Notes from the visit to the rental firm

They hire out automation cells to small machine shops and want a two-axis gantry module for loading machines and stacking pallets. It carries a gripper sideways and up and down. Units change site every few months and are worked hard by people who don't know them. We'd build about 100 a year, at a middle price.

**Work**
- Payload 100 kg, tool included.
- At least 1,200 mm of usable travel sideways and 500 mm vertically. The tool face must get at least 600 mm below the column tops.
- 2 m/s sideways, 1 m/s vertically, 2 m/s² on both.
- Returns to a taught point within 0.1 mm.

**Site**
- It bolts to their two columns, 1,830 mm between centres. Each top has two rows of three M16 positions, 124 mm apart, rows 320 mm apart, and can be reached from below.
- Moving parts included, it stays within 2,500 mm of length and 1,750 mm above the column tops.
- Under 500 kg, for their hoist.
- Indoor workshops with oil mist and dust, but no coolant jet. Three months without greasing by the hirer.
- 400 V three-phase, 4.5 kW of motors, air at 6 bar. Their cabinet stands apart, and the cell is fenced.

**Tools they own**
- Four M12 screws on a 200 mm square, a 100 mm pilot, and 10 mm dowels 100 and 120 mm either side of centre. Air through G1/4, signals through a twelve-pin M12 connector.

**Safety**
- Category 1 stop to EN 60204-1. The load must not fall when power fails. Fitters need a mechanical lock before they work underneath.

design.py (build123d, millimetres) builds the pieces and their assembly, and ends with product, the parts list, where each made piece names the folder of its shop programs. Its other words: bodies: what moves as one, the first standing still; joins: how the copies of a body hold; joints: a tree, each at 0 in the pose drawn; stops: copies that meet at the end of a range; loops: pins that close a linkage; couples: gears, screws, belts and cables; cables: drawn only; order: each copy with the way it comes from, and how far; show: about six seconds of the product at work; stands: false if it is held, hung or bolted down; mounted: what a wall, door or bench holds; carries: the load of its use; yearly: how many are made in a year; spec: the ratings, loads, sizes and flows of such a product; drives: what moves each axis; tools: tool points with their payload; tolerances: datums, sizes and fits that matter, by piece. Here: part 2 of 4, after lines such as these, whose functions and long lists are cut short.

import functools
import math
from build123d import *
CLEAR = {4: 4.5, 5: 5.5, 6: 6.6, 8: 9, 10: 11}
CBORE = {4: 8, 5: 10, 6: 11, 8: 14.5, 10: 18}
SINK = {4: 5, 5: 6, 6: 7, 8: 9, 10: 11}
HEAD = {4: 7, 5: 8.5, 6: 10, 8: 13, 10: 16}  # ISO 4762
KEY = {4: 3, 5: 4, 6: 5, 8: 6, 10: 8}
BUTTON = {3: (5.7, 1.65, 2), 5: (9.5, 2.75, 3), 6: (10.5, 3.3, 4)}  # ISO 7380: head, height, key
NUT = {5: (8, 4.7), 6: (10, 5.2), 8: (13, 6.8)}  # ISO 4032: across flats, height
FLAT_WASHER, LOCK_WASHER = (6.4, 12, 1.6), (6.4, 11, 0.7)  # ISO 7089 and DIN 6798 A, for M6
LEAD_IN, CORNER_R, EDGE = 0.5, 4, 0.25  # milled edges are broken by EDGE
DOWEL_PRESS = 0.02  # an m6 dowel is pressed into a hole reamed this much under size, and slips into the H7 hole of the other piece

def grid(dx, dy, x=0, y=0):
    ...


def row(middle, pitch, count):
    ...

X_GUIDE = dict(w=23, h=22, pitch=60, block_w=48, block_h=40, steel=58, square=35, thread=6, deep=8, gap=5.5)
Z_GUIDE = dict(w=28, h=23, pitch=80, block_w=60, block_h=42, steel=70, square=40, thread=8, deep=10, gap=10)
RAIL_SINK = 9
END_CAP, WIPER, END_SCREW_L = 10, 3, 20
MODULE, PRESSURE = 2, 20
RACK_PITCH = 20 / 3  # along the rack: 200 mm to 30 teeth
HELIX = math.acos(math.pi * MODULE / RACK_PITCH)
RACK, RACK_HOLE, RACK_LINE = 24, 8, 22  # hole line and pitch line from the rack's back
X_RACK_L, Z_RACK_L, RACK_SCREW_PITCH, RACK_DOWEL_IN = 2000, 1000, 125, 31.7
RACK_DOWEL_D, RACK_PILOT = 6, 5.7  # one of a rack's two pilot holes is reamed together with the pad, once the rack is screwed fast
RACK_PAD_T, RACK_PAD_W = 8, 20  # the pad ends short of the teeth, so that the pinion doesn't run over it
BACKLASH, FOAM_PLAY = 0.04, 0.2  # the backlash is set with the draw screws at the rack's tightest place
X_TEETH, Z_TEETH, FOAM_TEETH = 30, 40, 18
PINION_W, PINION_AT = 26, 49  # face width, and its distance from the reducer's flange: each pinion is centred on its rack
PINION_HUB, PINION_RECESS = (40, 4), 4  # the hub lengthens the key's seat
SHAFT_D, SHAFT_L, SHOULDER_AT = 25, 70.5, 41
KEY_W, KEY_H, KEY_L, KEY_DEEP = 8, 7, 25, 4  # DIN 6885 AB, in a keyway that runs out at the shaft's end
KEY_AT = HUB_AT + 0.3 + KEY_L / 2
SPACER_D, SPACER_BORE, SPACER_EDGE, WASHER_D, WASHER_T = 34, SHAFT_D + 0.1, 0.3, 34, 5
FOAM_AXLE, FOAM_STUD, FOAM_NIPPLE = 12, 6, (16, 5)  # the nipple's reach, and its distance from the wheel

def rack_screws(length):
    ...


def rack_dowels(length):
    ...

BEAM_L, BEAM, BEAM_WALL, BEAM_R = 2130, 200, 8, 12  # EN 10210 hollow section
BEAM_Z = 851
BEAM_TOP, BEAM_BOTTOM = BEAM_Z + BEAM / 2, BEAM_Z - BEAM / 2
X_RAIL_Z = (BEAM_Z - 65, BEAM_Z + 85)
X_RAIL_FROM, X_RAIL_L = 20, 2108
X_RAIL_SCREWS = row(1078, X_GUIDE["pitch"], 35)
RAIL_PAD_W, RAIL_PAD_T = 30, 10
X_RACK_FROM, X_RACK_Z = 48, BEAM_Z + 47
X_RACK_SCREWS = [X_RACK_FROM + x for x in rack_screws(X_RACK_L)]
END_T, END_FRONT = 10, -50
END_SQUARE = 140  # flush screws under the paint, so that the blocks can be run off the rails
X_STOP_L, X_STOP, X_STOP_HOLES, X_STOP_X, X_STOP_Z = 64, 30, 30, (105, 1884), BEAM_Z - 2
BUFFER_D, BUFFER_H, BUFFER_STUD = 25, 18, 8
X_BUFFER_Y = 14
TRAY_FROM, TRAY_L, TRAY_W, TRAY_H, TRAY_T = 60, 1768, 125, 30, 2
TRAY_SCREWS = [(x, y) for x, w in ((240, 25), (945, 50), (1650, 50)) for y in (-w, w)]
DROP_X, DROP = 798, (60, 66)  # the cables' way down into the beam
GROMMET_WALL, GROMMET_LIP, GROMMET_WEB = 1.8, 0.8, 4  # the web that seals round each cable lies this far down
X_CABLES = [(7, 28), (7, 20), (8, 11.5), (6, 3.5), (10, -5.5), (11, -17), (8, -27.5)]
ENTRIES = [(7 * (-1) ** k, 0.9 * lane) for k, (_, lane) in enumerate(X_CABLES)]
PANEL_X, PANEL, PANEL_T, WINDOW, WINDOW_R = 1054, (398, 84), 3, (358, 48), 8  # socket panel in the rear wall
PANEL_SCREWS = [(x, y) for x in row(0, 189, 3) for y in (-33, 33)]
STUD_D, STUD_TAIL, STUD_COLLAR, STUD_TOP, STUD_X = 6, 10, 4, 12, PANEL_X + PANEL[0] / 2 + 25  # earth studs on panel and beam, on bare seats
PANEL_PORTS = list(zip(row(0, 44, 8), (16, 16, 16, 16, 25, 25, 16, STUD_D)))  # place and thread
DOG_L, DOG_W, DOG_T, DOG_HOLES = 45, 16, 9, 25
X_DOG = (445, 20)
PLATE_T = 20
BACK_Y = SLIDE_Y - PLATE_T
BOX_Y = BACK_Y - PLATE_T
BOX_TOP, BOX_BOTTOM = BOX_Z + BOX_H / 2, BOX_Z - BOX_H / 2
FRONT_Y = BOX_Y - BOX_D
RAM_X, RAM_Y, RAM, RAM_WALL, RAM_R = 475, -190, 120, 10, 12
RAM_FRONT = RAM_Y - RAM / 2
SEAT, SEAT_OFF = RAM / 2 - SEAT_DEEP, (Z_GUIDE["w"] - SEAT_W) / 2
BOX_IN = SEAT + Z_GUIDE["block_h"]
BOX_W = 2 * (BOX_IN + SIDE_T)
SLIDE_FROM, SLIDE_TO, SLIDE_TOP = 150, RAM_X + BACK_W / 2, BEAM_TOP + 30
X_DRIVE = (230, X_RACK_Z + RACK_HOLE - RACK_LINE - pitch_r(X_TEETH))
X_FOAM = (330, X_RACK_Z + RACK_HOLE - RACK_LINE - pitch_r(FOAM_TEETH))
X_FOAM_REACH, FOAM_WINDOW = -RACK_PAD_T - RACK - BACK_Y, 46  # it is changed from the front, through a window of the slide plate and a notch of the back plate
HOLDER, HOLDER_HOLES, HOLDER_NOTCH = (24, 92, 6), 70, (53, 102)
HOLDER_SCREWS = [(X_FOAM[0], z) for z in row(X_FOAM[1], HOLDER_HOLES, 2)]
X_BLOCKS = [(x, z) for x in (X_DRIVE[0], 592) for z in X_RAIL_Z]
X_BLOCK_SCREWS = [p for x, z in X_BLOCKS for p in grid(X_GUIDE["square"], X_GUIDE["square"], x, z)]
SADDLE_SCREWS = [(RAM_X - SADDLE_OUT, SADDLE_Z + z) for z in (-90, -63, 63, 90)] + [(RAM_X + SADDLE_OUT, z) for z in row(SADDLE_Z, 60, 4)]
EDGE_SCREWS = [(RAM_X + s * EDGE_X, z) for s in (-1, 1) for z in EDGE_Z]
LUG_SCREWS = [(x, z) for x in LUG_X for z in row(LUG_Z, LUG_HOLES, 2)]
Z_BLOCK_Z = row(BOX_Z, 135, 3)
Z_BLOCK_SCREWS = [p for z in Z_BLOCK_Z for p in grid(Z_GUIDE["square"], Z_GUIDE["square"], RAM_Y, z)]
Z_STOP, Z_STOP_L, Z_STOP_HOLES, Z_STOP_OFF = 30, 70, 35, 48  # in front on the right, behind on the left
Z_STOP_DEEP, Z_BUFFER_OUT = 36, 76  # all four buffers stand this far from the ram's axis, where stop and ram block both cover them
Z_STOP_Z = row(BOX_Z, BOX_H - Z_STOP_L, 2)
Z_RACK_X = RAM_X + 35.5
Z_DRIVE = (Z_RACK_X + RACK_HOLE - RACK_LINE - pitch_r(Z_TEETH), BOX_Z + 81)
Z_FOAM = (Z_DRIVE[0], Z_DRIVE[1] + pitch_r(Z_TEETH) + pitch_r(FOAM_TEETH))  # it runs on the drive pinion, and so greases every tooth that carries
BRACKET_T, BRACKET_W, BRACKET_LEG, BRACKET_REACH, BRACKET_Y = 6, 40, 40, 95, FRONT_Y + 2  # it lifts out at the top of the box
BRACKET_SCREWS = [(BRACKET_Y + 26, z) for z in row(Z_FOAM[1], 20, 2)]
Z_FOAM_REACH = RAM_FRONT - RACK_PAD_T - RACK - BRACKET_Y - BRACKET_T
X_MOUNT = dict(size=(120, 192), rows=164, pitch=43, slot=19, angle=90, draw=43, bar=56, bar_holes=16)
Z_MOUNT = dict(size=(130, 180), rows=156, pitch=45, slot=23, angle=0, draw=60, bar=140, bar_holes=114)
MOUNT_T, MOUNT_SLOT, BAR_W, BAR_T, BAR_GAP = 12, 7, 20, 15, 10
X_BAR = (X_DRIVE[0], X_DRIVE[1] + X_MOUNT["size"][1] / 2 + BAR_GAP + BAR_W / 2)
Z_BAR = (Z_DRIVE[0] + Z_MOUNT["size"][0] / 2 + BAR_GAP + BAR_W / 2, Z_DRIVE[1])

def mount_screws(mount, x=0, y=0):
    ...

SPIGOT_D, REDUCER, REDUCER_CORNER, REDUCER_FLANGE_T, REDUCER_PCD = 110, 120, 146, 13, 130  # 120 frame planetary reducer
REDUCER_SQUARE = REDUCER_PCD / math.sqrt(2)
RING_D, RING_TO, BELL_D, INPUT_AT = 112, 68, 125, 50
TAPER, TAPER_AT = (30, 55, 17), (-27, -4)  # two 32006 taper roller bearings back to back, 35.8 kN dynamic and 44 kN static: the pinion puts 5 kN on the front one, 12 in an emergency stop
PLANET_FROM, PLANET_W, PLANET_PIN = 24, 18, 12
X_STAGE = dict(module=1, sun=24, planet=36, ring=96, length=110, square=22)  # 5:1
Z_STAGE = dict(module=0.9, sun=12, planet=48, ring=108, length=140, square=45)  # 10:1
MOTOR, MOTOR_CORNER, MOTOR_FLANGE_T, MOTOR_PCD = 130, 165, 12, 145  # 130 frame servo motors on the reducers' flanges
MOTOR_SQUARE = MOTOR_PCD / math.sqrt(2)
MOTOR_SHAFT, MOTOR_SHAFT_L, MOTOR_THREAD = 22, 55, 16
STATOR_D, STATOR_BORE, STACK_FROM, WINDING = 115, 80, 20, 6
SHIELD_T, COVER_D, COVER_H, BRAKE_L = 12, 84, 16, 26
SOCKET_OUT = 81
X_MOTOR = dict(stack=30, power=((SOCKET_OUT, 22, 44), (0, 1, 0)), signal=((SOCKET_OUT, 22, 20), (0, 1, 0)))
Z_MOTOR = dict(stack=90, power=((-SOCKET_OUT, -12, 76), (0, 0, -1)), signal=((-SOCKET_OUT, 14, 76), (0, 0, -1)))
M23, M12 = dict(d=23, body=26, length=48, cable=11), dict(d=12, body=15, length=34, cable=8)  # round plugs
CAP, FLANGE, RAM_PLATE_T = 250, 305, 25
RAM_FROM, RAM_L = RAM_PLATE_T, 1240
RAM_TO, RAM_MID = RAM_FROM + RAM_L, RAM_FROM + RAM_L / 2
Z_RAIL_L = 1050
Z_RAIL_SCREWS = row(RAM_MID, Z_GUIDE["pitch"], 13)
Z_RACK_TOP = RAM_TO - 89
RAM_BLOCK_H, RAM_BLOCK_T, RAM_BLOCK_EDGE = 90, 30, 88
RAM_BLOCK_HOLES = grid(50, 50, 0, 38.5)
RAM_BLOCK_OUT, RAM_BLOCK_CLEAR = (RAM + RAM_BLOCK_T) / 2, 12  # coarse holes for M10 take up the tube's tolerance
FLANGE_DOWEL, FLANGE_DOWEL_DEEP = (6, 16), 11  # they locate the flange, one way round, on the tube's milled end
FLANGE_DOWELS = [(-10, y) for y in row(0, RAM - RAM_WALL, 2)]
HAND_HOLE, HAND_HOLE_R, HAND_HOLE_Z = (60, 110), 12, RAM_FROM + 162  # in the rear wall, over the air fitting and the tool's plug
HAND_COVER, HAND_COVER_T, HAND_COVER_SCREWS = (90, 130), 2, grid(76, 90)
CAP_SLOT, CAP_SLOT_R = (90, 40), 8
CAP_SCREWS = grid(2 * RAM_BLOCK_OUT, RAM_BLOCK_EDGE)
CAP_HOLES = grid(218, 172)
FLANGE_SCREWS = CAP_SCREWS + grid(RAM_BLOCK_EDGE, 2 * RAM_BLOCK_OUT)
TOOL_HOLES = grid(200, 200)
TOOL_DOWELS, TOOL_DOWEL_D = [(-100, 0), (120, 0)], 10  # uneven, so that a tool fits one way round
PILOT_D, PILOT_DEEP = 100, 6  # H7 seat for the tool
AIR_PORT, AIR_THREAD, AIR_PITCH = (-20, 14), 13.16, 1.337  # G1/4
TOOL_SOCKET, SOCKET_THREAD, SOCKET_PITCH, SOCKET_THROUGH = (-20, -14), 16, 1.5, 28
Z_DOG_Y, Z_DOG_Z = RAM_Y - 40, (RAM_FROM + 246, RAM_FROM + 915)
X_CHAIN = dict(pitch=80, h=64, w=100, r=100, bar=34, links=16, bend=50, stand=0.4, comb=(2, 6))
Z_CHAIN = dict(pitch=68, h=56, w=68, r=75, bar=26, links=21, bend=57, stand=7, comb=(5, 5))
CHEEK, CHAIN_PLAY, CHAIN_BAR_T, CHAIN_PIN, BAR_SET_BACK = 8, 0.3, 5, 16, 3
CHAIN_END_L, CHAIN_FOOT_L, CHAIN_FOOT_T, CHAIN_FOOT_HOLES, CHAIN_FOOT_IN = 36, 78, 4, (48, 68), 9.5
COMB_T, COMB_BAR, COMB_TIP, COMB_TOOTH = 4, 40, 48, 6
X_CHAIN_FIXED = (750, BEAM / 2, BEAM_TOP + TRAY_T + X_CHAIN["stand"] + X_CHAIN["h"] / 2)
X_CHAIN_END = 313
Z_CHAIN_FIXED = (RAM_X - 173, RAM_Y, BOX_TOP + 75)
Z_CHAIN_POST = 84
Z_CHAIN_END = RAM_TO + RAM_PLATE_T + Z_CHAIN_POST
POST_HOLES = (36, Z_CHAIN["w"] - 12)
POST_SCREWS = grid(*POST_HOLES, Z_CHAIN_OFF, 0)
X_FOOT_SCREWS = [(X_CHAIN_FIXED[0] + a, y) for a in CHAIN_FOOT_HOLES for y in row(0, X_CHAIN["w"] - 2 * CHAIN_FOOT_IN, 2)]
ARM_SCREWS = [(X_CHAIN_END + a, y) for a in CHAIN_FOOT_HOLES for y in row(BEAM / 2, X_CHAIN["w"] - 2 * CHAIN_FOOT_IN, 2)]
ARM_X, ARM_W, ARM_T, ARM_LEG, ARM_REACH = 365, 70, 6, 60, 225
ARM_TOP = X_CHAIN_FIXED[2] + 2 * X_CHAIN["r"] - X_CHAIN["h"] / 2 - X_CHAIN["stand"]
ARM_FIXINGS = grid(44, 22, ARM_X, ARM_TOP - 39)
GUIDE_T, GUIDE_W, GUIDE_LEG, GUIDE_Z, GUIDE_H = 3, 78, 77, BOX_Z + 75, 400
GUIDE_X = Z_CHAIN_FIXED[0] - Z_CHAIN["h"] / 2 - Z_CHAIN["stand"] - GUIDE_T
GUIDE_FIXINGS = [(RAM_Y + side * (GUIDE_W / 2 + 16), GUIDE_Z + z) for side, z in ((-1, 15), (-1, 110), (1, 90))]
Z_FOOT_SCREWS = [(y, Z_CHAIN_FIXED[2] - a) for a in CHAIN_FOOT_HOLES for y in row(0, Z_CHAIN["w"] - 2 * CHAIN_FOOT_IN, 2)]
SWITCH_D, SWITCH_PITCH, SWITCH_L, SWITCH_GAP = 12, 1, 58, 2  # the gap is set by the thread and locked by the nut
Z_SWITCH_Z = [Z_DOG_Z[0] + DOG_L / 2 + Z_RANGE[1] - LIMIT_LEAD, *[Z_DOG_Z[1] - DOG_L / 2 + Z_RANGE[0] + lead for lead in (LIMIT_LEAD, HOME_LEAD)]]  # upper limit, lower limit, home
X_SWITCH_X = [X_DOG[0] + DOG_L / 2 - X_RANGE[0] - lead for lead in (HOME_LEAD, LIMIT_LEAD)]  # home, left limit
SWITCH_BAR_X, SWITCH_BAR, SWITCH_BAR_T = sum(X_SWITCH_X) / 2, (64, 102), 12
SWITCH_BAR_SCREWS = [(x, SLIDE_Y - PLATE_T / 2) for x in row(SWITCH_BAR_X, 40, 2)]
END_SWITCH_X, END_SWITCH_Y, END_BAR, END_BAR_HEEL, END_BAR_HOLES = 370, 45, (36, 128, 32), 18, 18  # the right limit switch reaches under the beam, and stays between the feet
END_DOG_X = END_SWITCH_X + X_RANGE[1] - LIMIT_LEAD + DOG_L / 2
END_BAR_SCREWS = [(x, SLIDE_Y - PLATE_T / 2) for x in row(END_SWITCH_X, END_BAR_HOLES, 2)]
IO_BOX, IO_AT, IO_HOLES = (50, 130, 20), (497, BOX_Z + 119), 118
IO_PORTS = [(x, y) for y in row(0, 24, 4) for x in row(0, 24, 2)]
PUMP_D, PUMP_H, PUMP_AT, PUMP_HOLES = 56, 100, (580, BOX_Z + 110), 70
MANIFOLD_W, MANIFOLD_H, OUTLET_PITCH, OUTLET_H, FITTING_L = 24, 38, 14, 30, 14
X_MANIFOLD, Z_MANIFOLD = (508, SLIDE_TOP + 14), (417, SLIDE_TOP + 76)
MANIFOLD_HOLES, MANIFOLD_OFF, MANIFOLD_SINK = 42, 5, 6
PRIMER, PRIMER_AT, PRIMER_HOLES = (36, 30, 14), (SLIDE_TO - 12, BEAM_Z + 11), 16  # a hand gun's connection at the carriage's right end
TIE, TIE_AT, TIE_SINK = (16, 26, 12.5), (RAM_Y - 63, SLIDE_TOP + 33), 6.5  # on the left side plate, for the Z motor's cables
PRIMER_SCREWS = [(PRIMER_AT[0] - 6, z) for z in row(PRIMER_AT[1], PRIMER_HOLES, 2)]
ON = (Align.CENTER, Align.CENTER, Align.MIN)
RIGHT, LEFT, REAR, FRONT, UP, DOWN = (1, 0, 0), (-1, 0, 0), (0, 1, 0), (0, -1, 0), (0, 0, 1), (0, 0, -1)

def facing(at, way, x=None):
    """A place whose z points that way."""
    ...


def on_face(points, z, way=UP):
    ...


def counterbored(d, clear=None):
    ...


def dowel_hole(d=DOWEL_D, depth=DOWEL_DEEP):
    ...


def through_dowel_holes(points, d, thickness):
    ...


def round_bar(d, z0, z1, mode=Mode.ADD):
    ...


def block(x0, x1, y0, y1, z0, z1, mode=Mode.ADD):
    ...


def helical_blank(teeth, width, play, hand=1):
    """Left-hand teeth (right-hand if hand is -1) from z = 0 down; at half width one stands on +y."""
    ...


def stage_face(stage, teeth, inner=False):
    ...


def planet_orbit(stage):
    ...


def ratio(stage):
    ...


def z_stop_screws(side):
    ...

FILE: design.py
def make_ram_cap():
    with BuildPart() as cap:
        with BuildSketch():
            Rectangle(CAP, CAP)
            RectangleRounded(*CAP_SLOT, CAP_SLOT_R, mode=Mode.SUBTRACT)
        extrude(amount=RAM_PLATE_T)
        with on_face(CAP_SCREWS, RAM_PLATE_T):
            counterbored(10, RAM_BLOCK_CLEAR)
        with on_face(CAP_HOLES, RAM_PLATE_T):
            Hole(6 / 2)
        with on_face(POST_SCREWS, 0, DOWN):
            counterbored(5)
    return cap.part


def make_tool_flange():
    with BuildPart() as flange:
        Box(FLANGE, FLANGE, RAM_PLATE_T, align=ON)
        with on_face([(0, 0)], 0, DOWN):
            Hole(PILOT_D / 2, PILOT_DEEP)
        chamfer(flange.edges().filter_by(GeomType.CIRCLE).sort_by(Axis.Z)[0], LEAD_IN)
        with on_face(FLANGE_SCREWS, 0, DOWN):
            counterbored(10, RAM_BLOCK_CLEAR)
        through_dowel_holes(FLANGE_DOWELS, FLANGE_DOWEL[0] - DOWEL_PRESS, RAM_PLATE_T)
        with on_face(TOOL_HOLES, 0, DOWN):
            Hole(12 / 2)
        with on_face(TOOL_DOWELS, 0, DOWN):
            dowel_hole(TOOL_DOWEL_D)
        with on_face([AIR_PORT], 0, DOWN):
            Hole(AIR_THREAD / 2)
        with on_face([TOOL_SOCKET], 0, DOWN):
            Hole(SOCKET_THREAD / 2)
    return flange.part


# ================================================================ bought: fasteners
def hex_socket(key, top, depth):
    with BuildPart() as socket:
        with BuildSketch(Plane.XY.offset(top)):
            RegularPolygon(key / 2, 6, major_radius=False)
        extrude(amount=-depth)
    return socket.part


@functools.cache
def make_cap_screw(d, length):
    with BuildPart() as screw:
        round_bar(d, -length, 0)
        round_bar(HEAD[d], 0, d)
        chamfer(screw.edges().sort_by(Axis.Z)[-1], d / 10)
        chamfer(screw.edges().sort_by(Axis.Z)[0], min(0.6, 0.12 * d))
        add(hex_socket(KEY[d], d, 0.55 * d), mode=Mode.SUBTRACT)
    return screw.part


@functools.cache
def make_button_screw(d, length):
    head, height, key = BUTTON[d]
    with BuildPart() as screw:
        with BuildSketch(Plane.XZ):
            with BuildLine():
                Polyline((0.4 * head / 2 + 0.3, height), (0, height), (0, -length), (d / 2 - 0.6, -length), (d / 2, 0.6 - length), (d / 2, 0), (head / 2, 0), (head / 2, 0.15 * height))
                RadiusArc((head / 2, 0.15 * height), (0.4 * head / 2 + 0.3, height), -0.6 * head)
            make_face()
        revolve(axis=Axis.Z)
        add(hex_socket(key, height, 0.6 * height), mode=Mode.SUBTRACT)
    return screw.part


@functools.cache
def make_countersunk_screw(d, length):
    with BuildPart() as screw:
        with BuildSketch(Plane.XZ):
            Polygon((0, 0), (0, -length), (0.4 * d, -length), (d / 2, 0.1 * d - length), (d / 2, -0.62 * d), (1.12 * d, 0), align=None)
        revolve(axis=Axis.Z)
        add(hex_socket(KEY[d] - 1, 0, 0.44 * d), mode=Mode.SUBTRACT)
    return screw.part


@functools.cache
def make_nut(d):
    across, height = NUT[d]
    with BuildPart() as nut:
        with BuildSketch():
            RegularPolygon(across / 2, 6, major_radius=False)
            Circle(d / 2, mode=Mode.SUBTRACT)
        extrude(amount=height)
    return nut.part


def make_flat_washer():
    bore, outside, thickness = FLAT_WASHER
    with BuildPart() as washer:
        round_bar(outside, 0, thickness)
        Hole(bore / 2)
    return washer.part


def make_lock_washer():
    bore, outside, thickness = LOCK_WASHER
    with BuildPart() as washer:
        round_bar(outside, 0, thickness)
        with PolarLocations(outside / 2, 12):
            Box(2.4, 0.4, thickness, align=ON, mode=Mode.SUBTRACT)
        Hole(bore / 2)
    return washer.part


def make_earth_stud():
    """Its collar seats on z = 0."""
    with BuildPart() as stud:
        round_bar(STUD_D, -STUD_TAIL, STUD_TOP)
        chamfer(stud.edges().filter_by(GeomType.CIRCLE), 0.6)
        with BuildSketch():
            RegularPolygon(NUT[STUD_D][0] / 2, 6, major_radius=False)
        extrude(amount=STUD_COLLAR)
    return stud.part


@functools.cache
def make_dowel(d, length):
    with BuildPart() as dowel:
        Cylinder(d / 2, length, align=ON)
        chamfer(dowel.edges().filter_by(GeomType.CIRCLE), d / 10)
    return dowel.part


def make_key():
    with BuildPart() as key:
        with BuildSketch():
            SlotOverall(KEY_L, KEY_W)
            Rectangle(KEY_L / 2, KEY_W, align=(Align.MAX, Align.CENTER))
        extrude(amount=KEY_H)
    return key.part


def make_buffer():
    with BuildPart() as buffer:
        Cylinder(BUFFER_D / 2, BUFFER_H, align=ON)
        fillet(buffer.edges().sort_by(Axis.Z)[-1], 4)
        round_bar(6, -BUFFER_STUD, 0)
    return buffer.part


# ================================================================ bought: guides, racks and pinions
def rail_bar(guide, x0, x1, play=0):
    w, h = guide["w"] / 2 + play, guide["h"]
    waist = 0.36 * guide["w"] + play
    side = [(w, -play), (w, 0.45 * h), (waist, 0.58 * h), (waist, 0.68 * h), (w, 0.8 * h), (w, h - 1 + play), (w - 1, h + play)]
    with BuildPart() as bar:
        with BuildSketch(Plane.YZ.offset(x0)):
            Polygon(*side, *[(-y, z) for y, z in side[::-1]], align=None)
        extrude(amount=x1 - x0)
    return bar.part


def rail(guide, x0, x1, holes):
    with BuildPart() as part:
        add(rail_bar(guide, x0, x1))
        with on_face([(x, 0) for x in holes], guide["h"]):
            CounterBoreHole(7 / 2, CBORE[6] / 2, RAIL_SINK, guide["h"])
    return part.part


def make_x_rail():
    return rail(X_GUIDE, X_RAIL_FROM, X_RAIL_FROM + X_RAIL_L, X_RAIL_SCREWS)


def make_z_rail():
    return rail(Z_GUIDE, RAM_MID - Z_RAIL_L / 2, RAM_MID + Z_RAIL_L / 2, Z_RAIL_SCREWS)


def end_screws(guide, x):
    """The two screws that hold a ball return cap and its wiper."""
    return [facing((x, y, guide["h"]), (math.copysign(1, x), 0, 0)) for y in row(0, guide["block_w"] - 14, 2)]


def make_guide_block(guide):
    w, half = guide["block_w"] / 2, guide["steel"] / 2
    with BuildPart() as body:
        block(-half, half, -w, w, guide["gap"], guide["block_h"])
        chamfer(body.edges().filter_by(Axis.X).group_by(Axis.Z)[-1], 0.8)
        add(rail_bar(guide, -half, half, 0.08), mode=Mode.SUBTRACT)
        with on_face(grid(guide["square"], guide["square"]), guide["block_h"]):
            Hole(guide["thread"] / 2, guide["deep"])
        with Locations(*end_screws(guide, half), *end_screws(guide, -half)):
            Hole(3 / 2, 9)
    return body.part


def make_block_end(guide, start, thickness):
    """A ball return cap or a wiper, that far beyond the steel body."""
    w, x = guide["block_w"] / 2 - 0.5, guide["steel"] / 2 + start
    with BuildPart() as end:
        block(x, x + thickness, -w, w, guide["gap"], guide["block_h"] - 1.5)
        fillet(end.edges().filter_by(Axis.X).group_by(Axis.Z)[-1], 2)
        add(rail_bar(guide, x, x + thickness, 0.2), mode=Mode.SUBTRACT)
        with Locations(*end_screws(guide, x + thickness)):
            Hole(3.2 / 2)
    return end.part


def make_rack(length):
    """Right-hand teeth toward -y, the hole line on y = 0; at half height a gap lies at x = 0."""
    line, lean = RACK_HOLE - RACK_LINE, RACK * math.tan(HELIX)
    slope = math.tan(math.radians(PRESSURE)) / math.cos(HELIX)
    flank = [(RACK_PITCH / 4 - h * slope, line + h) for h in (-MODULE, 1.25 * MODULE)]
    tooth_gap = [(-flank[0][0], flank[0][1]), (-flank[1][0], flank[1][1]), flank[1], flank[0]]
    edge = [(k * RACK_PITCH + x - lean / 2, y) for k in range(-2, round(length / RACK_PITCH) + 3) for x, y in tooth_gap]
    with BuildPart() as rack:
        extrude(Face(Wire.make_polygon([*edge, (edge[-1][0], RACK_HOLE), (edge[0][0], RACK_HOLE)])), math.hypot(RACK, lean), (lean, 0, RACK))
        block(0, length, -RACK, RACK, -1, RACK + 1, Mode.INTERSECT)
        with on_face([(x, 0) for x in rack_screws(length)], RACK):
            CounterBoreHole(7 / 2, CBORE[6] / 2, SINK[6], RACK)
        for x, d in zip(rack_dowels(length), (RACK_DOWEL_D, RACK_PILOT)):
            with on_face([(x, 0)], RACK):
                Hole(d / 2, RACK)
    return rack.part


def make_pinion(teeth):
    with BuildPart() as pinion:
        add(helical_blank(teeth, PINION_W, BACKLASH))
        round_bar(PINION_HUB[0], 0, PINION_HUB[1])
        round_bar(SHAFT_D, -PINION_W, PINION_HUB[1], Mode.SUBTRACT)
        block(-KEY_W / 2, KEY_W / 2, 0, SHAFT_D / 2 + KEY_H - KEY_DEEP + 0.3, -PINION_W, PINION_HUB[1], Mode.SUBTRACT)
        round_bar(WASHER_D + 2, -PINION_W, PINION_RECESS - PINION_W, Mode.SUBTRACT)
    return pinion.part


def make_foam_pinion(hand):
    with BuildPart() as pinion:
        add(helical_blank(FOAM_TEETH, RACK, FOAM_PLAY, hand))
        Hole(FOAM_AXLE / 2 + 0.05, RACK)
        round_bar(21, -RACK, 2.2 - RACK, Mode.SUBTRACT)
    return pinion.part


def make_foam_axle(reach):
    """Its hexagon seats on z = 0, that far from the pinion; grease comes in at the nipple on +x and leaves under the pinion."""
    tip = -reach - RACK
    with BuildPart() as axle:
        with BuildSketch():
            RegularPolygon(17 / 2, 6, major_radius=False, rotation=30)
        extrude(amount=0.1 - reach)
        round_bar(8, 0, FOAM_STUD)
        round_bar(FOAM_AXLE, tip, 0)
        round_bar(20, tip, tip + 2.1)
        with Locations(facing((0, 0, FOAM_NIPPLE[1] - reach), RIGHT)):
            Cylinder(3.5, FOAM_NIPPLE[0], align=ON)
    return axle.part


# ================================================================ bought: reducers, drawn from the flange's seat toward the motor
def flange_sketch(side, corner, z):
    with BuildSketch(Plane.XY.offset(z)) as outline:
        Rectangle(side, side)
        Circle(corner / 2, mode=Mode.INTERSECT)
    return outline.sketch


@functools.cache
def make_bearing(bore, outside, width):
    middle, ball = (bore + outside) / 4, 0.15 * (outside - bore)
    with BuildPart() as bearing:
        with BuildSketch(Plane.XZ):
            for r0, r1 in ((bore / 2 + 0.03, middle - 0.6 * ball), (middle + 0.6 * ball, outside / 2)):
                with Locations((r0, 0)):
                    Rectangle(r1 - r0, width, align=Align.MIN)
        revolve(axis=Axis.Z)
        with Locations((0, 0, width / 2)):
            with PolarLocations(middle, 9):
                Sphere(ball)
    return bearing.part


@functools.cache
def make_taper_bearing():
    """The cone's wide face lies at z = 0, the cup's at the top."""
    bore, outside, width = TAPER
    with BuildPart() as bearing:
        with BuildSketch(Plane.XZ):
            Polygon((bore / 2 + 0.03, 0), (21.5, 0), (21.5, 2), (20.4, 2), (17.4, width), (bore / 2 + 0.03, width), align=None)
            Polygon((25, 4), (outside / 2, 4), (outside / 2, width), (22.4, width), align=None)
        revolve(axis=Axis.Z)
        with PolarLocations(21.45, 19):
            with Locations(Location((0, 0, 9.5), (0, -11.3, 0))):
                Cylinder(2.8, 11)
    return bearing.part


@functools.cache
def make_reducer_housing():
    with BuildPart() as housing:
        extrude(flange_sketch(REDUCER, REDUCER_CORNER, 0), REDUCER_FLANGE_T)
        round_bar(SPIGOT_D - 0.02, -10, 0)
        chamfer(housing.edges().sort_by(Axis.Z)[0], 1)
        round_bar(66, 2 - SHOULDER_AT, -10)
        for d, z0, z1 in ((TAPER[1], -SHOULDER_AT, TAPER_AT[0] + TAPER[2]), (49, -SHOULDER_AT, 0), (TAPER[1], TAPER_AT[1], REDUCER_FLANGE_T)):
            round_bar(d, z0, z1, Mode.SUBTRACT)
        with on_face(grid(REDUCER_SQUARE, REDUCER_SQUARE), REDUCER_FLANGE_T):
            Hole(CLEAR[8] / 2, REDUCER_FLANGE_T)
    return housing.part


def make_ring_gear(stage):
    with BuildPart() as ring:
        round_bar(RING_D, REDUCER_FLANGE_T, RING_TO)
        extrude(Pos(0, 0, PLANET_FROM - 0.5) * stage_face(stage, stage["ring"], True), PLANET_W + 1, UP, mode=Mode.SUBTRACT)
        for d, z0, z1 in ((101, REDUCER_FLANGE_T, PLANET_FROM - 0.5), (101, PLANET_FROM + PLANET_W + 0.5, INPUT_AT - 2), (56, INPUT_AT - 2, INPUT_AT), (62, INPUT_AT, RING_TO)):
            round_bar(d, z0, z1, Mode.SUBTRACT)
        with BuildSketch(Plane.XZ):  # joint between the gear ring and the input housing
            with Locations((RING_D / 2, 38)):
                Rectangle(1, 1)
        revolve(axis=Axis.Z, mode=Mode.SUBTRACT)
    return ring.part


def make_motor_adapter(stage):
    face = stage["length"]
    with BuildPart() as adapter:
        round_bar(BELL_D, RING_TO, face - stage["square"])
        chamfer(adapter.edges().sort_by(Axis.Z)[0], 2)
        extrude(flange_sketch(MOTOR, MOTOR_CORNER, face - stage["square"]), stage["square"])
        with on_face([(0, 0)], face):
            CounterBoreHole(66 / 2, SPIGOT_D / 2, 4.5)
        with on_face(grid(MOTOR_SQUARE, MOTOR_SQUARE), face):
            Hole(8 / 2, MOTOR_THREAD)
        with Locations(facing((17, -MOTOR / 2, face - 12), FRONT)):  # a key reaches the clamp hub's screw from below
            Hole(8 / 2, MOTOR / 2)
    return adapter.part


def make_carrier(stage):
    top, web = PLANET_FROM + PLANET_W + 0.1, REDUCER_FLANGE_T + 2
    with BuildPart() as carrier:
        for d, z0, z1 in ((SHAFT_D, -SHAFT_L, -SHOULDER_AT), (TAPER[0], -SHOULDER_AT, web), (40, TAPER_AT[1] + TAPER[2] + 0.05, web), (88, web, PLANET_FROM - 0.1), (88, top, top + 4)):
            round_bar(d, z0, z1)
        round_bar(40, TAPER_AT[0] - 4.5, TAPER_AT[0] - 0.05)  # the nut that preloads the bearings
        chamfer(carrier.edges().sort_by(Axis.Z)[0], 1)
        round_bar(38, top, top + 4, Mode.SUBTRACT)
        with PolarLocations(planet_orbit(stage), 3):
            round_bar(PLANET_PIN, web, top)
        with BuildSketch(Plane(facing((0, SHAFT_D / 2 - KEY_DEEP, -KEY_AT), REAR, UP))):
            SlotOverall(KEY_L, KEY_W)
            Rectangle(KEY_L, KEY_W, align=(Align.MAX, Align.CENTER))
        extrude(amount=KEY_H, mode=Mode.SUBTRACT)
        with on_face([(0, 0)], -SHAFT_L, DOWN):
            Hole(8 / 2, 19)
    return carrier.part


def make_planet(stage):
    with BuildPart() as planet:
        extrude(stage_face(stage, stage["planet"]), PLANET_W, UP)
        Hole(PLANET_PIN / 2 + 0.03)
    return planet.part


def make_sun(stage):
    top, mouth = PLANET_FROM + PLANET_W + 0.3, stage["length"] - 6
    with BuildPart() as sun:
        extrude(Pos(0, 0, PLANET_FROM) * stage_face(stage, stage["sun"]), PLANET_W + 0.3, UP)
        for d, z0, z1 in ((28, top, INPUT_AT - 3), (40, INPUT_AT - 3, INPUT_AT - 0.05), (35, INPUT_AT - 0.05, mouth), (40, INPUT_AT + 14.05, INPUT_AT + 17), (46, mouth - 12, mouth)):
            round_bar(d, z0, z1)
        round_bar(MOTOR_SHAFT, stage["length"] - MOTOR_SHAFT_L - 2, mouth, Mode.SUBTRACT)
        block(0, 23, -0.75, 0.75, mouth - 25, mouth, Mode.SUBTRACT)  # slit of the clamp hub
    return sun.part


@functools.cache
def make_shaft_seal():
    with BuildPart() as seal:
        with BuildSketch(Plane.XZ):
            Polygon((15.02, 0), (27.5, 0), (27.5, 7), (25.5, 7), (25.5, 2), (18, 2), (18, 5), (15.02, 5), align=None)
        revolve(axis=Axis.Z)
    return seal.part


# ================================================================ bought: servo motors, drawn from the flange's seat toward the encoder
def body_length(motor):
    return STACK_FROM + motor["stack"] + WINDING + 2 + BRAKE_L


def make_motor_housing(motor):
    with BuildPart() as housing:
        extrude(flange_sketch(MOTOR, MOTOR_CORNER, 0), MOTOR_FLANGE_T)
        with BuildSketch():
            RegularPolygon(MOTOR / 2 - 0.5, 8, major_radius=False, rotation=22.5)
        extrude(amount=body_length(motor))
        round_bar(SPIGOT_D - 0.02, -4, 0)
        for (at, way), plug in ((motor["power"], M23), (motor["signal"], M12)):  # angled sockets
            with Locations(facing(at, way)):
                round_bar(plug["d"], -30, 0)
            with Locations(facing(Vector(at) - Vector(way) * 20, (-math.copysign(1, at[0]), 0, 0))):
                round_bar(plug["d"] - 4, 0, SOCKET_OUT - STATOR_D / 2)
        for d, z0, z1 in ((30, -4, -2), (52, -2, MOTOR_FLANGE_T + 1), (STATOR_D, MOTOR_FLANGE_T + 1, body_length(motor))):
            round_bar(d, z0, z1, Mode.SUBTRACT)
        with on_face(grid(MOTOR_SQUARE, MOTOR_SQUARE), MOTOR_FLANGE_T):
            Hole(CLEAR[8] / 2, MOTOR_FLANGE_T)
    return housing.part


def make_stator(motor):
    with BuildPart() as stator:
        round_bar(STATOR_D, STACK_FROM, STACK_FROM + motor["stack"])
        Hole(STATOR_BORE / 2)
        with BuildSketch(Plane.XY.offset(STACK_FROM - WINDING)):  # twelve tooth coils
            with PolarLocations((STATOR_D + STATOR_BORE) / 4 - 0.5, 12):
                RectangleRounded(12, 20, 3)
        extrude(amount=motor["stack"] + 2 * WINDING)
    return stator.part


def make_rotor(motor):
    rear = body_length(motor)
    with BuildPart() as rotor:
        with BuildSketch(Plane.XY.offset(STACK_FROM)):  # ten magnets on the iron
            Circle(STATOR_BORE / 2 - 0.6)
            with PolarLocations(STATOR_BORE / 2, 10):
                Rectangle(8, 3, mode=Mode.SUBTRACT)
        extrude(amount=motor["stack"])
        for d, z0, z1 in ((MOTOR_SHAFT, -MOTOR_SHAFT_L, -4), (25, -4, 13.05), (31, 13.05, STACK_FROM), (22, STACK_FROM, rear - 0.05), (17, rear - 0.05, rear + SHIELD_T + 3)):
            round_bar(d, z0, z1)
    return rotor.part


def make_rear_shield():
    with BuildPart() as shield:
        with BuildSketch():
            RegularPolygon(MOTOR / 2 - 0.5, 8, major_radius=False, rotation=22.5)
        extrude(amount=SHIELD_T)
        chamfer(shield.edges().group_by(Axis.Z)[-1], 3)
        Hole(40 / 2)
    return shield.part


def make_brake_magnet():
    """The coil body, with the armature that is pressed on the disc, and the friction plate on three spacers."""
    with BuildPart() as magnet:
        round_bar(STATOR_D, 0, 4)
        round_bar(STATOR_D, 9, BRAKE_L)
        with PolarLocations(STATOR_D / 2 - 6, 3):
            round_bar(8, 4, 9)
        round_bar(44, 0, BRAKE_L, Mode.SUBTRACT)
        with BuildSketch(Plane.XZ):
            with Locations((39, 15)):
                Rectangle(40, 0.4)
            with Locations((58, 15)):
                Rectangle(12, 1, mode=Mode.SUBTRACT)
        revolve(axis=Axis.Z, mode=Mode.SUBTRACT)
    return magnet.part


def make_brake_disc():
    with BuildPart() as disc:
        round_bar(92, 4.15, 8.85)
        round_bar(36, 1, 16)
        Hole(22 / 2)
    return disc.part


def make_encoder_disc():
    with BuildPart() as disc:
        round_bar(22, 0, 3)
        round_bar(44, 2, 3)
    return disc.part


def make_encoder_board():
    with BuildPart() as board:
        round_bar(70, 9, 10.6)
        with PolarLocations(30, 3):
            round_bar(5, 0, 9)
        block(14, 22, -4, 4, 7, 9)
        block(-10, 4, -7, 7, 10.6, 12.2)
    return board.part


def make_encoder_cover():
    with BuildPart() as cover:
        Cylinder(COVER_D / 2, COVER_H, align=ON)
        fillet(cover.edges().sort_by(Axis.Z)[-1], 3)
        round_bar(COVER_D - 5, 0, COVER_H - 2.5, Mode.SUBTRACT)
        round_bar(22, COVER_H - 1, COVER_H, Mode.SUBTRACT)
    return cover.part


# ================================================================ bought: drag chains; x along the link, y toward the inside of the bend, z along the pins
def cheek_sketch(chain, length):
    """Round at its own pin, and hollowed at x = length so that the next link turns until it meets it."""
    h = chain["h"]
    with BuildSketch() as cheek:
        Circle(h / 2)
        Rectangle(length, h, align=(Align.MIN, Align.CENTER))
        with Locations((chain["pitch"], 0)):
            Circle(h / 2 + CHAIN_PLAY, mode=Mode.SUBTRACT)
        for angle in (chain["bend"], -18):
            with Locations(Location((chain["pitch"], 0), angle)):
                Rectangle(chain["pitch"], h + 2 * CHAIN_PLAY, align=(Align.MIN, Align.CENTER), mode=Mode.SUBTRACT)
    return cheek.sketch


@functools.cache
def link_cheek(pitch, h, w, bend):
    """One side: an outer leaf with a bore at the rear pin, and an inner leaf that carries the front pin."""
    outer = cheek_sketch(dict(pitch=pitch, h=h, bend=bend), pitch)
    inner = outer.mirror(Plane.YZ.offset(pitch / 2))
    leaf = (CHEEK - CHAIN_PLAY) / 2
    with BuildPart() as cheek:
        extrude(Pos(0, 0, w / 2 - leaf) * outer, leaf, UP)
        extrude(Pos(0, 0, w / 2 - CHEEK) * inner, leaf, UP)
        extrude(Pos(0, 0, w / 2 - CHEEK + leaf) * (outer & inner), CHAIN_PLAY, UP)
        with Locations((pitch, 0)):
            round_bar(CHAIN_PIN, w / 2 - CHEEK, w / 2 - 0.3)
        round_bar(CHAIN_PIN + 0.3, w / 2 - leaf, w / 2, Mode.SUBTRACT)
    return cheek.part


def make_chain_link(chain):
    p, h, w = chain["pitch"], chain["h"], chain["w"]
    with BuildPart() as link:
        add(link_cheek(p, h, w, chain["bend"]))
        mirror(about=Plane.XY)
        with Locations((p / 2, (h - CHAIN_BAR_T) / 2), (p / 2, (CHAIN_BAR_T - h) / 2 + BAR_SET_BACK)):
            Box(chain["bar"], CHAIN_BAR_T, w - 2 * CHEEK)
    return link.part


def chain_end(chain, fixed):
    """Half a link about its pin at the origin, with a plain cheek and the comb behind it: toward -x at the fixed end, +x at the moving end."""
    p, h, w = chain["pitch"], chain["h"], chain["w"]
    with BuildPart() as end:
        with Locations((-p if fixed else 0, 0)):
            add(link_cheek(p, h, w, chain["bend"]))
        block(*((-CHAIN_END_L, h) if fixed else (-h, CHAIN_END_L)), -h, h, 0, w, Mode.INTERSECT)
        with Locations(((-1 if fixed else 1) * (h / 2 + 1 + CHAIN_END_L) / 2, 0, (w - CHEEK) / 2)):
            Box(CHAIN_END_L - h / 2 - 1, h, CHEEK)
        span, comb = lambda a, b: (-b, -a) if fixed else (a, b), chain["comb"][not fixed]
        block(*span(h / 2 + 1, COMB_BAR), comb, comb + COMB_T, 0, w / 2 - 3)
        for z in range(0, w // 2 - 20, 2 * COMB_TOOTH):
            block(*span(COMB_BAR, COMB_TIP), comb, comb + COMB_T, z - COMB_TOOTH / 2, z + COMB_TOOTH / 2)
    return end.part


def make_chain_foot(chain, fixed):
    """End bracket with two lugs: on the outside of the bend at the fixed end, on the inside at the moving end."""
    h, w, s = chain["h"], chain["w"], -1 if fixed else 1
    sole = h / 2 + chain["stand"]
    span = lambda a, b: sorted((s * a, s * b))
    with BuildPart() as foot:
        add(chain_end(chain, fixed))
        block(*span(CHAIN_END_L - 2, CHAIN_FOOT_L), *span(h / 2 - CHAIN_FOOT_T, sole), w / 2 - 16, w / 2)
        block(*span(CHAIN_END_L - 2, CHAIN_FOOT_L), *span(-4, h / 2), w / 2 - 3, w / 2)
        block(*span(CHAIN_END_L - 12, CHAIN_END_L), *span(-h / 2, CHAIN_BAR_T - h / 2), 0, w / 2 - CHEEK)
        with Locations(*[facing((s * a, s * sole, w / 2 - CHAIN_FOOT_IN), (0, s, 0)) for a in CHAIN_FOOT_HOLES]):
            Hole(CLEAR[5] / 2, CHAIN_FOOT_T + chain["stand"])
        mirror(about=Plane.XY)
    return foot.part


def make_chain_post():
    """End bracket that stands square on the ram's cap, with four threaded inserts."""
    h, w = Z_CHAIN["h"], Z_CHAIN["w"]
    with BuildPart() as post:
        add(chain_end(Z_CHAIN, False))
        block(CHAIN_END_L, Z_CHAIN_POST, -h / 2, h / 2, w / 2 - 12, w / 2)
        with Locations((CHAIN_END_L + 8, (h - CHAIN_BAR_T) / 2), (CHAIN_END_L + 8, (CHAIN_BAR_T - h) / 2)):
            Box(16, CHAIN_BAR_T, w / 2, align=ON)
        with Locations(*[facing((Z_CHAIN_POST, y, POST_HOLES[1] / 2), RIGHT) for y in row(0, POST_HOLES[0], 2)]):
            Hole(5 / 2, 13)
        mirror(about=Plane.XY)
    return post.part


# ================================================================ bought: switches, sockets and lubrication
def make_switch():
    with BuildPart() as switch:
        Cylinder(SWITCH_D / 2, SWITCH_L, align=ON)
        chamfer(switch.edges().filter_by(GeomType.CIRCLE), 0.6)
    return switch.part


@functools.cache
def make_panel_nut(d, across, height):
    with BuildPart() as nut:
        with BuildSketch():
            RegularPolygon(across / 2, 6, major_radius=False)
            Circle(d / 2, mode=Mode.SUBTRACT)
        extrude(amount=height)
    return nut.part

def make_primer():
    with BuildPart() as primer:
        Box(*PRIMER, align=ON)
        chamfer(primer.edges().filter_by(Axis.Z), 1.5)
        with on_face([(x - PRIMER_AT[0], z - PRIMER_AT[1]) for x, z in PRIMER_SCREWS], PRIMER[2]):
            CounterBoreHole(CLEAR[4] / 2, CBORE[4] / 2, SINK[4])
        with Locations(facing((PRIMER[0] / 2, 0, PRIMER[2] / 2), RIGHT)):  # flush grease nipple
            CounterSinkHole(1, 3, 6, 90)
    return primer.part


def make_io_box():
    with BuildPart() as box:
        Box(*IO_BOX, align=ON)
        fillet(box.edges().filter_by(Axis.Z), 5)
        with Locations(*IO_PORTS):
            round_bar(M12["d"], IO_BOX[2], IO_BOX[2] + 9)
        with on_face([(0, y) for y in row(0, IO_HOLES, 2)], IO_BOX[2]):
            CounterBoreHole(CLEAR[4] / 2, CBORE[4] / 2, 8)
    return box.part


def make_plug(plug):
    """Round cable plug; its coupling nut reaches 8 down over the socket."""
    with BuildPart() as body:
        round_bar(plug["body"], -8, plug["length"] - 20)
        round_bar(plug["cable"] + 3, plug["length"] - 20, plug["length"] - 8)
        chamfer(body.edges().filter_by(GeomType.CIRCLE), 0.8)
        round_bar(plug["d"], -8, 0, Mode.SUBTRACT)
    return body.part


@functools.cache
def make_panel_socket(thread, mate):
    """Its collar seats on z = 0, and the plug comes from +z."""
    with BuildPart() as socket:
        round_bar(thread, -15, 0)
        with BuildSketch():
            RegularPolygon(thread / 2 + 2, 6, major_radius=False)
        extrude(amount=4)
        round_bar(mate, -5, 4, Mode.SUBTRACT)
        round_bar(mate - 3.5, -5, 3)
    return socket.part


def make_tool_socket():
    """A feed-through: the tool's plug goes in below, and the ram's cable is plugged on above."""
    with BuildPart() as socket:
        add(make_panel_socket(SOCKET_THREAD, M12["d"]))
        round_bar(M12["d"], -SOCKET_THROUGH, -15)
    return socket.part


@functools.cache
def make_air_fitting(thread, tail):
    with BuildPart() as fitting:
        round_bar(thread, -tail, 0)
        with BuildSketch():
            RegularPolygon(thread / 2 + 1.5, 6, major_radius=False)
        extrude(amount=5.5)
        round_bar(13.8, 5.5, 21)
        Hole(6 / 2)
        round_bar(8.1, 3, 21, Mode.SUBTRACT)
    return fitting.part


def make_grommet():
    """Shuts the opening in tray and beam, and grips each cable; z = 0 is the beam's top."""
    with BuildPart() as grommet:
        for out, z0, z1 in ((GROMMET_LIP, -BEAM_WALL - GROMMET_WALL, -BEAM_WALL), (0, -BEAM_WALL, TRAY_T), (GROMMET_LIP, TRAY_T, TRAY_T + GROMMET_WALL)):
            with BuildSketch(Plane.XY.offset(z0)):
                RectangleRounded(DROP[0] + 2 * out, DROP[1] + 2 * out, WINDOW_R + out)
            extrude(amount=z1 - z0)
        with BuildSketch(Plane.XY.offset(-GROMMET_WEB)):
            RectangleRounded(DROP[0] - 2 * GROMMET_WALL, DROP[1] - 2 * GROMMET_WALL, WINDOW_R - GROMMET_WALL)
        extrude(amount=BEAM_WALL, mode=Mode.SUBTRACT)
        for (d, _), at in zip(X_CABLES, ENTRIES):
            with on_face([at], -GROMMET_WEB):
                Hole(d / 2, BEAM_WALL)
    return grommet.part


def make_tie_saddle():
    """The cables lie along x; a tie passes through the tunnel at each side of the screw."""
    with BuildPart() as saddle:
        Box(*TIE, align=ON)
        with Locations(*[(x, 0, TIE[2] - 3) for x in row(0, 11, 2)]):
            Box(2.8, TIE[1], 1.5, mode=Mode.SUBTRACT)
        with on_face([(0, 0)], TIE[2]):
            CounterBoreHole(CLEAR[4] / 2, CBORE[4] / 2, TIE_SINK)
    return saddle.part


def make_lubricator():
    """Seats on z = 0; the cartridge stands along y."""
    with BuildPart() as pump:
        Box(PUMP_HOLES + 12, 30, 4, align=ON)
        with Locations(facing((0, -PUMP_H / 2, PUMP_D / 2 + 2), REAR)):
            Cylinder(PUMP_D / 2, PUMP_H, align=ON)
        fillet(pump.edges().filter_by(GeomType.CIRCLE).sort_by(Axis.Y)[-1], 8)
        with on_face([(x, 0) for x in row(0, PUMP_HOLES, 2)], 4):
            Hole(CLEAR[4] / 2, 4)
    return pump.part


def manifold_length(outlets):
    return outlets * OUTLET_PITCH + 6


def make_manifold(outlets):
    """Seats on z = 0, with its push-in fittings toward -y."""
    with BuildPart() as manifold:
        Box(manifold_length(outlets), MANIFOLD_W, MANIFOLD_H, align=ON)
        chamfer(manifold.edges().filter_by(Axis.Z), 1)
        with BuildSketch(Plane.XZ.offset(MANIFOLD_W / 2)):
            with Locations(*[(x, OUTLET_H) for x in row(0, OUTLET_PITCH, outlets)]):
                RegularPolygon(10 / 2, 6, major_radius=False)
                Circle(4.1 / 2, mode=Mode.SUBTRACT)
        extrude(amount=FITTING_L)
        with on_face([(x, MANIFOLD_OFF) for x in row(0, MANIFOLD_HOLES, 2)], MANIFOLD_H):
            CounterBoreHole(CLEAR[5] / 2, CBORE[5] / 2, MANIFOLD_SINK)
    return manifold.part


# ================================================================ places
def front(points, y):
    return [facing((x, y, z), FRONT) for x, z in points]


def rear(points, y):
    return [facing((x, y, z), REAR, LEFT) for x, z in points]


def top(points, z, x=0, y=0, way=UP):
    return [facing((x + u, y + v, z), way) for u, v in points]


def beside(points, side, out):
    """On the ram's right (side 1) or left, that far from its axis."""
    return [facing((RAM_X + side * out, y, z), (side, 0, 0), (0, side, 0)) for y, z in points]


def lifted(places, z, turn=0):
    return [place * Location((0, 0, z), (0, 0, turn)) for place in places]


def meshed(rack, centre):
    """A left-hand pinion's place, turned into a gap of that rack; centre is its place unturned, at half width."""
    x, y, z = (rack.inverse() * centre).position
    ahead = (x - (z - RACK / 2) * math.tan(HELIX) + RACK_PITCH / 2) % RACK_PITCH - RACK_PITCH / 2
    return rack * Location((x, y, z), (0, 0, math.degrees(ahead / (RACK_HOLE - RACK_LINE - y))))


def meshed_on(pinion, teeth, centre):
    """A foam pinion's place, turned into mesh with a drive pinion of that many teeth; both places are at half width."""
    x, y, z = (pinion.inverse() * centre).position
    toward = math.degrees(math.atan2(y, x))
    return pinion * Location((x, y, z), (0, 0, toward + 90 + ((toward - 90) * teeth + 180) / FOAM_TEETH))


def drive_places(flange, rack, stage, motor):
    """Everything on one drive's axis, from the place of the reducer's flange."""
    middle = PINION_AT + PINION_W / 2
    output = meshed(rack, flange * Pos(0, 0, -middle)) * Pos(0, 0, middle)
    way = (flange.inverse() * output).x_axis.direction
    angle = math.degrees(math.atan2(way.Y, way.X))
    face = flange * Pos(0, 0, stage["length"])
    back = face * Pos(0, 0, body_length(motor))
    return dict(
        flange=flange, output=output, motor=face, back=back,
        sun=flange * Rot(0, 0, angle * ratio(stage) + 180 / stage["sun"]),
        planets=[output * Rot(0, 0, k * 120) * Location((planet_orbit(stage), 0, PLANET_FROM), (0, 0, -angle * stage["ring"] / stage["planet"])) for k in range(3)],
        key=output * facing((0, SHAFT_D / 2 - KEY_DEEP, -KEY_AT), REAR, UP),
        washer=output * facing((0, 0, PINION_RECESS - PINION_AT - PINION_W), DOWN),
        reducer_screws=[flange * p for p in top(grid(REDUCER_SQUARE, REDUCER_SQUARE), 0.04 - MOUNT_T, way=DOWN)],
        reducer_nuts=[flange * p for p in top(grid(REDUCER_SQUARE, REDUCER_SQUARE), REDUCER_FLANGE_T)],
        bearings=[flange * Pos(0, 0, TAPER_AT[0]), flange * facing((0, 0, TAPER_AT[1] + TAPER[2]), DOWN)],
        motor_screws=[face * p for p in top(grid(MOTOR_SQUARE, MOTOR_SQUARE), MOTOR_FLANGE_T)],
        power=face * facing(*motor["power"]), signal=face * facing(*motor["signal"]),
    )


def chain_pins(chain, end):
    """The pins in the chain's plane, from the fixed one to the moving one at (end, 2 r): two straight runs and a half circle."""
    r, p = chain["r"], chain["pitch"]

    def laid(run):
        def path(s):
            a = min(max(s - run, 0) / r, math.pi)
            return min(s, run) + r * math.sin(a) - max(s - run - math.pi * r, 0), r - r * math.cos(a)

        s, pins = 0, [(0, 0)]
        for _ in range(chain["links"]):
            step = p
            for _ in range(8):
                step += p - math.dist(path(s + step), pins[-1])
            s += step
            pins.append(path(s))
        return pins

    run = (chain["links"] * p - math.pi * r + end) / 2
    for _ in range(12):
        run += (end - laid(run)[-1][0]) / 2
    return laid(run)


def chain_headings(chain, end):
    pins = chain_pins(chain, end)
    return [math.degrees(math.atan2(abs(b[1] - a[1]), b[0] - a[0])) for a, b in zip(pins, pins[1:])]


def chain_bends(chain, end):
    headings = [0, *chain_headings(chain, end)]
    return [b - a for a, b in zip(headings, headings[1:])]


def chain_places(chain, plane, end):
    """Each link, and then the moving end."""
    return [plane * Location(pin, heading) for pin, heading in zip(chain_pins(chain, end), [*chain_headings(chain, end), 180])]


X_CHAIN_PLANE, Z_CHAIN_PLANE = facing(X_CHAIN_FIXED, REAR, LEFT), facing(Z_CHAIN_FIXED, REAR, UP)
X_CHAIN_AT, Z_CHAIN_AT = X_CHAIN_FIXED[0] - X_CHAIN_END, Z_CHAIN_END - Z_CHAIN_FIXED[2]
*x_links, x_chain_end = chain_places(X_CHAIN, X_CHAIN_PLANE, X_CHAIN_AT)
*z_links, z_chain_end = chain_places(Z_CHAIN, Z_CHAIN_PLANE, Z_CHAIN_AT)

x_rack = facing((X_RACK_FROM, -RACK_PAD_T, X_RACK_Z), FRONT)
z_rack = facing((Z_RACK_X, RAM_FRONT - RACK_PAD_T, Z_RACK_TOP), FRONT, DOWN)
x_drive = drive_places(*front([X_DRIVE], BACK_Y - MOUNT_T), x_rack, X_STAGE, X_MOTOR)
z_drive = drive_places(*front([Z_DRIVE], FRONT_Y - PLATE_T - MOUNT_T), z_rack, Z_STAGE, Z_MOTOR)
drives = (x_drive, z_drive)
foam_axles = [facing((X_FOAM[0], BACK_Y, X_FOAM[1]), FRONT), facing((Z_FOAM[0], BRACKET_Y + BRACKET_T, Z_FOAM[1]), FRONT, LEFT)]
foam_pinions = lifted([
    meshed(x_rack, foam_axles[0] * Pos(0, 0, -X_FOAM_REACH - RACK / 2)),
    meshed_on(z_drive["output"] * Pos(0, 0, -PINION_AT - PINION_W / 2), Z_TEETH, foam_axles[1] * Pos(0, 0, -Z_FOAM_REACH - RACK / 2)),
], RACK / 2)
x_blocks = front(X_BLOCKS, -RAIL_PAD_T)
z_rails = [facing((RAM_X + s * SEAT, RAM_Y, 0), (s, 0, 0), UP) for s in (1, -1)]
z_blocks = [place * Pos(z, 0, 0) for place in z_rails for z in Z_BLOCK_Z]
both_ends = lambda places: [place * Rot(0, 0, turn) for place in places for turn in (0, 180)]
x_stops = [facing((x, 0, X_STOP_Z), FRONT, way) for x, way in zip(X_STOP_X, (RIGHT, LEFT))]
z_stops = [facing((RAM_X + s * BOX_IN, RAM_Y - s * Z_STOP_OFF, z), (-s, 0, 0), DOWN) for s in (1, -1) for z in Z_STOP_Z]
ram_blocks = [Pos(RAM_X, RAM_Y, z) * Rot(0, 0, turn) * facing((0, -RAM / 2, 0), FRONT, x) for z, x, turns in ((RAM_FROM, RIGHT, (0, 90, 180, 270)), (RAM_TO, LEFT, (90, 270))) for turn in turns]
buffers = [
    *[place * facing((X_STOP_L / 2, 0, X_BUFFER_Y), RIGHT) for place in x_stops],
    *[place * facing((Z_STOP_L / 2, 0, BOX_IN - Z_BUFFER_OUT), RIGHT) for place in z_stops[::2]],
    *[place * facing((Z_STOP_OFF, RAM_BLOCK_H, Z_BUFFER_OUT - RAM / 2), REAR) for place in ram_blocks[4:]],
]
dogs = [Pos(*X_DOG, BEAM_TOP), *[facing((RAM_X - RAM / 2, Z_DOG_Y, z), LEFT, UP) for z in Z_DOG_Z], facing((END_DOG_X, END_SWITCH_Y, BEAM_BOTTOM), DOWN)]
end_plates = [facing((0, BEAM / 2, BEAM_Z), LEFT), facing((BEAM_L, BEAM / 2, BEAM_Z), RIGHT)]
bars = [*front([X_BAR], BACK_Y), facing((Z_BAR[0], FRONT_Y - PLATE_T, Z_BAR[1]), FRONT, DOWN)]
panel = facing((PANEL_X, BEAM, BEAM_Z), REAR)
ports = [panel * Pos(x, 0, PANEL_T) for x, _ in PANEL_PORTS]
earth_studs = [ports[7], facing((STUD_X, BEAM + LOCK_WASHER[2], BEAM_Z), REAR)]
earth_seats = [ports[7] * facing((0, 0, -PANEL_T), DOWN), *lifted(earth_studs, STUD_COLLAR)]
switches = [*top([(x, X_DOG[1]) for x in X_SWITCH_X], BEAM_TOP + DOG_T + SWITCH_GAP), *beside([(Z_DOG_Y, z) for z in Z_SWITCH_Z], -1, RAM / 2 + DOG_T + SWITCH_GAP)]
switches += top([(END_SWITCH_X, END_SWITCH_Y)], BEAM_BOTTOM - DOG_T - SWITCH_GAP, way=DOWN)
switch_nuts = [*top([(x, X_DOG[1]) for x in X_SWITCH_X], SLIDE_TOP + SWITCH_BAR_T), *beside([(Z_DOG_Y, z) for z in Z_SWITCH_Z], -1, BOX_W / 2)]
switch_nuts += top([(END_SWITCH_X, END_SWITCH_Y)], BOX_BOTTOM - END_BAR[2], way=DOWN)
io_box, = rear([IO_AT], BACK_Y)
io_plugs = [io_box * p for p in top(IO_PORTS, IO_BOX[2] + 9)]
manifolds = [*rear([X_MANIFOLD], BACK_Y), facing((Z_MANIFOLD[0], BACK_Y, Z_MANIFOLD[1]), REAR, DOWN)]
hand_cover = facing((RAM_X, RAM_Y + RAM / 2, HAND_HOLE_Z), REAR)
tool_socket, = top([TOOL_SOCKET], PILOT_DEEP, RAM_X, RAM_Y, DOWN)
tool_plug = tool_socket * facing((0, 0, -SOCKET_THROUGH), DOWN)
air_fitting, = top([AIR_PORT], RAM_FROM, RAM_X, RAM_Y)

# Where each screw's head bears
screws = {
    "X wiper screw": [end * p for end in both_ends(x_blocks) for p in end_screws(X_GUIDE, X_GUIDE["steel"] / 2 + END_CAP + WIPER)],
    "Z wiper screw": [end * p for end in both_ends(z_blocks) for p in end_screws(Z_GUIDE, Z_GUIDE["steel"] / 2 + END_CAP + WIPER)],
    "X rail screw": front([(x, z) for z in X_RAIL_Z for x in X_RAIL_SCREWS], -RAIL_PAD_T - X_GUIDE["h"] + RAIL_SINK),
    "X rack screw": front([(x, X_RACK_Z) for x in X_RACK_SCREWS], -RACK_PAD_T - RACK + SINK[6]),
    "X stop screw": [place * Pos(x, 0, X_STOP - SINK[8]) for place in x_stops for x in row(0, X_STOP_HOLES, 2)],
    "End plate screw": [place * p for place in end_plates for p in top(grid(END_SQUARE, END_SQUARE), END_T - 0.04)],
    "Tray screw": top(TRAY_SCREWS, BEAM_TOP + TRAY_T, 0, BEAM / 2),
    "Panel screw": [panel * p for p in top(PANEL_SCREWS, PANEL_T)],
    "Dog screw": [place * Pos(x, 0, DOG_T - SINK[4]) for place in dogs for x in row(0, DOG_HOLES, 2)],
    "X block screw": front(X_BLOCK_SCREWS, BACK_Y + SINK[6]),
    "Lug screw": front(LUG_SCREWS, BACK_Y + SINK[8]),
    "Holder screw": front(HOLDER_SCREWS, BACK_Y - HOLDER[2] - FLAT_WASHER[2]),
    "Bracket screw": beside(BRACKET_SCREWS, -1, BOX_W / 2 + FLAT_WASHER[2]),
    "Saddle screw": front(SADDLE_SCREWS, BOX_Y + SINK[8]),
    "Back plate screw": rear(EDGE_SCREWS, BACK_Y - SINK[8]),
    "Front plate screw": front(EDGE_SCREWS, FRONT_Y - PLATE_T + SINK[8]),
    "Z block screw": [p for s in (1, -1) for p in beside(Z_BLOCK_SCREWS, s, BOX_W / 2 - SINK[8])],
    "Z stop screw": [p for s in (1, -1) for p in beside(z_stop_screws(s), s, BOX_W / 2 - SINK[8])],
    "Drive plate screw": [drive["flange"] * p for drive, mount in zip(drives, (X_MOUNT, Z_MOUNT)) for p in top(mount_screws(mount), FLAT_WASHER[2])],
    "Bar screw": [bar * Pos(x, 0, BAR_T - SINK[6]) for bar, mount in zip(bars, (X_MOUNT, Z_MOUNT)) for x in row(0, mount["bar_holes"], 2)],
    "Draw screw": [bar * facing((x, BAR_W / 2 - SINK[5], MOUNT_T / 2), REAR) for bar, mount in zip(bars, (X_MOUNT, Z_MOUNT)) for x in row(0, mount["draw"], 2)],
    "Reducer screw": x_drive["reducer_screws"] + z_drive["reducer_screws"],
    "Motor screw": x_drive["motor_screws"] + z_drive["motor_screws"],
    "Pinion screw": lifted([drive["washer"] for drive in drives], WASHER_T - 0.04),
    "Z rail screw": [p for s in (1, -1) for p in beside([(RAM_Y, z) for z in Z_RAIL_SCREWS], s, SEAT + Z_GUIDE["h"] - RAIL_SINK)],
    "Z rack screw": [z_rack * Pos(x, 0, RACK - SINK[6]) for x in rack_screws(Z_RACK_L)],
    "Ram block screw": [place * p for place in ram_blocks for p in top(RAM_BLOCK_HOLES, RAM_BLOCK_T - SINK[8])],
    "Flange screw": top(FLANGE_SCREWS, SINK[10], RAM_X, RAM_Y, DOWN),
    "Cap screw": top(CAP_SCREWS, RAM_TO + RAM_PLATE_T - SINK[10], RAM_X, RAM_Y),
    "Post screw": top(POST_SCREWS, RAM_TO + SINK[5], RAM_X, RAM_Y, DOWN),
    "Guide screw": beside(GUIDE_FIXINGS, -1, BOX_W / 2 + GUIDE_T),
    "Arm screw": rear(ARM_FIXINGS, BACK_Y + ARM_T),
    "Fixed foot screw": top(X_FOOT_SCREWS, BEAM_TOP + TRAY_T + X_CHAIN["stand"] + CHAIN_FOOT_T, 0, BEAM / 2),
    "Guide foot screw": [facing((GUIDE_X + GUIDE_T + Z_CHAIN["stand"] + CHAIN_FOOT_T, RAM_Y + y, z), RIGHT) for y, z in Z_FOOT_SCREWS],
    "Moving foot screw": top(ARM_SCREWS, ARM_TOP + X_CHAIN["stand"] + CHAIN_FOOT_T),
    "Switch bar screw": top(SWITCH_BAR_SCREWS, SLIDE_TOP + SWITCH_BAR_T - SINK[6]),
    "End bar screw": top(END_BAR_SCREWS, BOX_BOTTOM - END_BAR[2] + SINK[6], way=DOWN),
    "Hand cover screw": [hand_cover * p for p in top(HAND_COVER_SCREWS, HAND_COVER_T)],
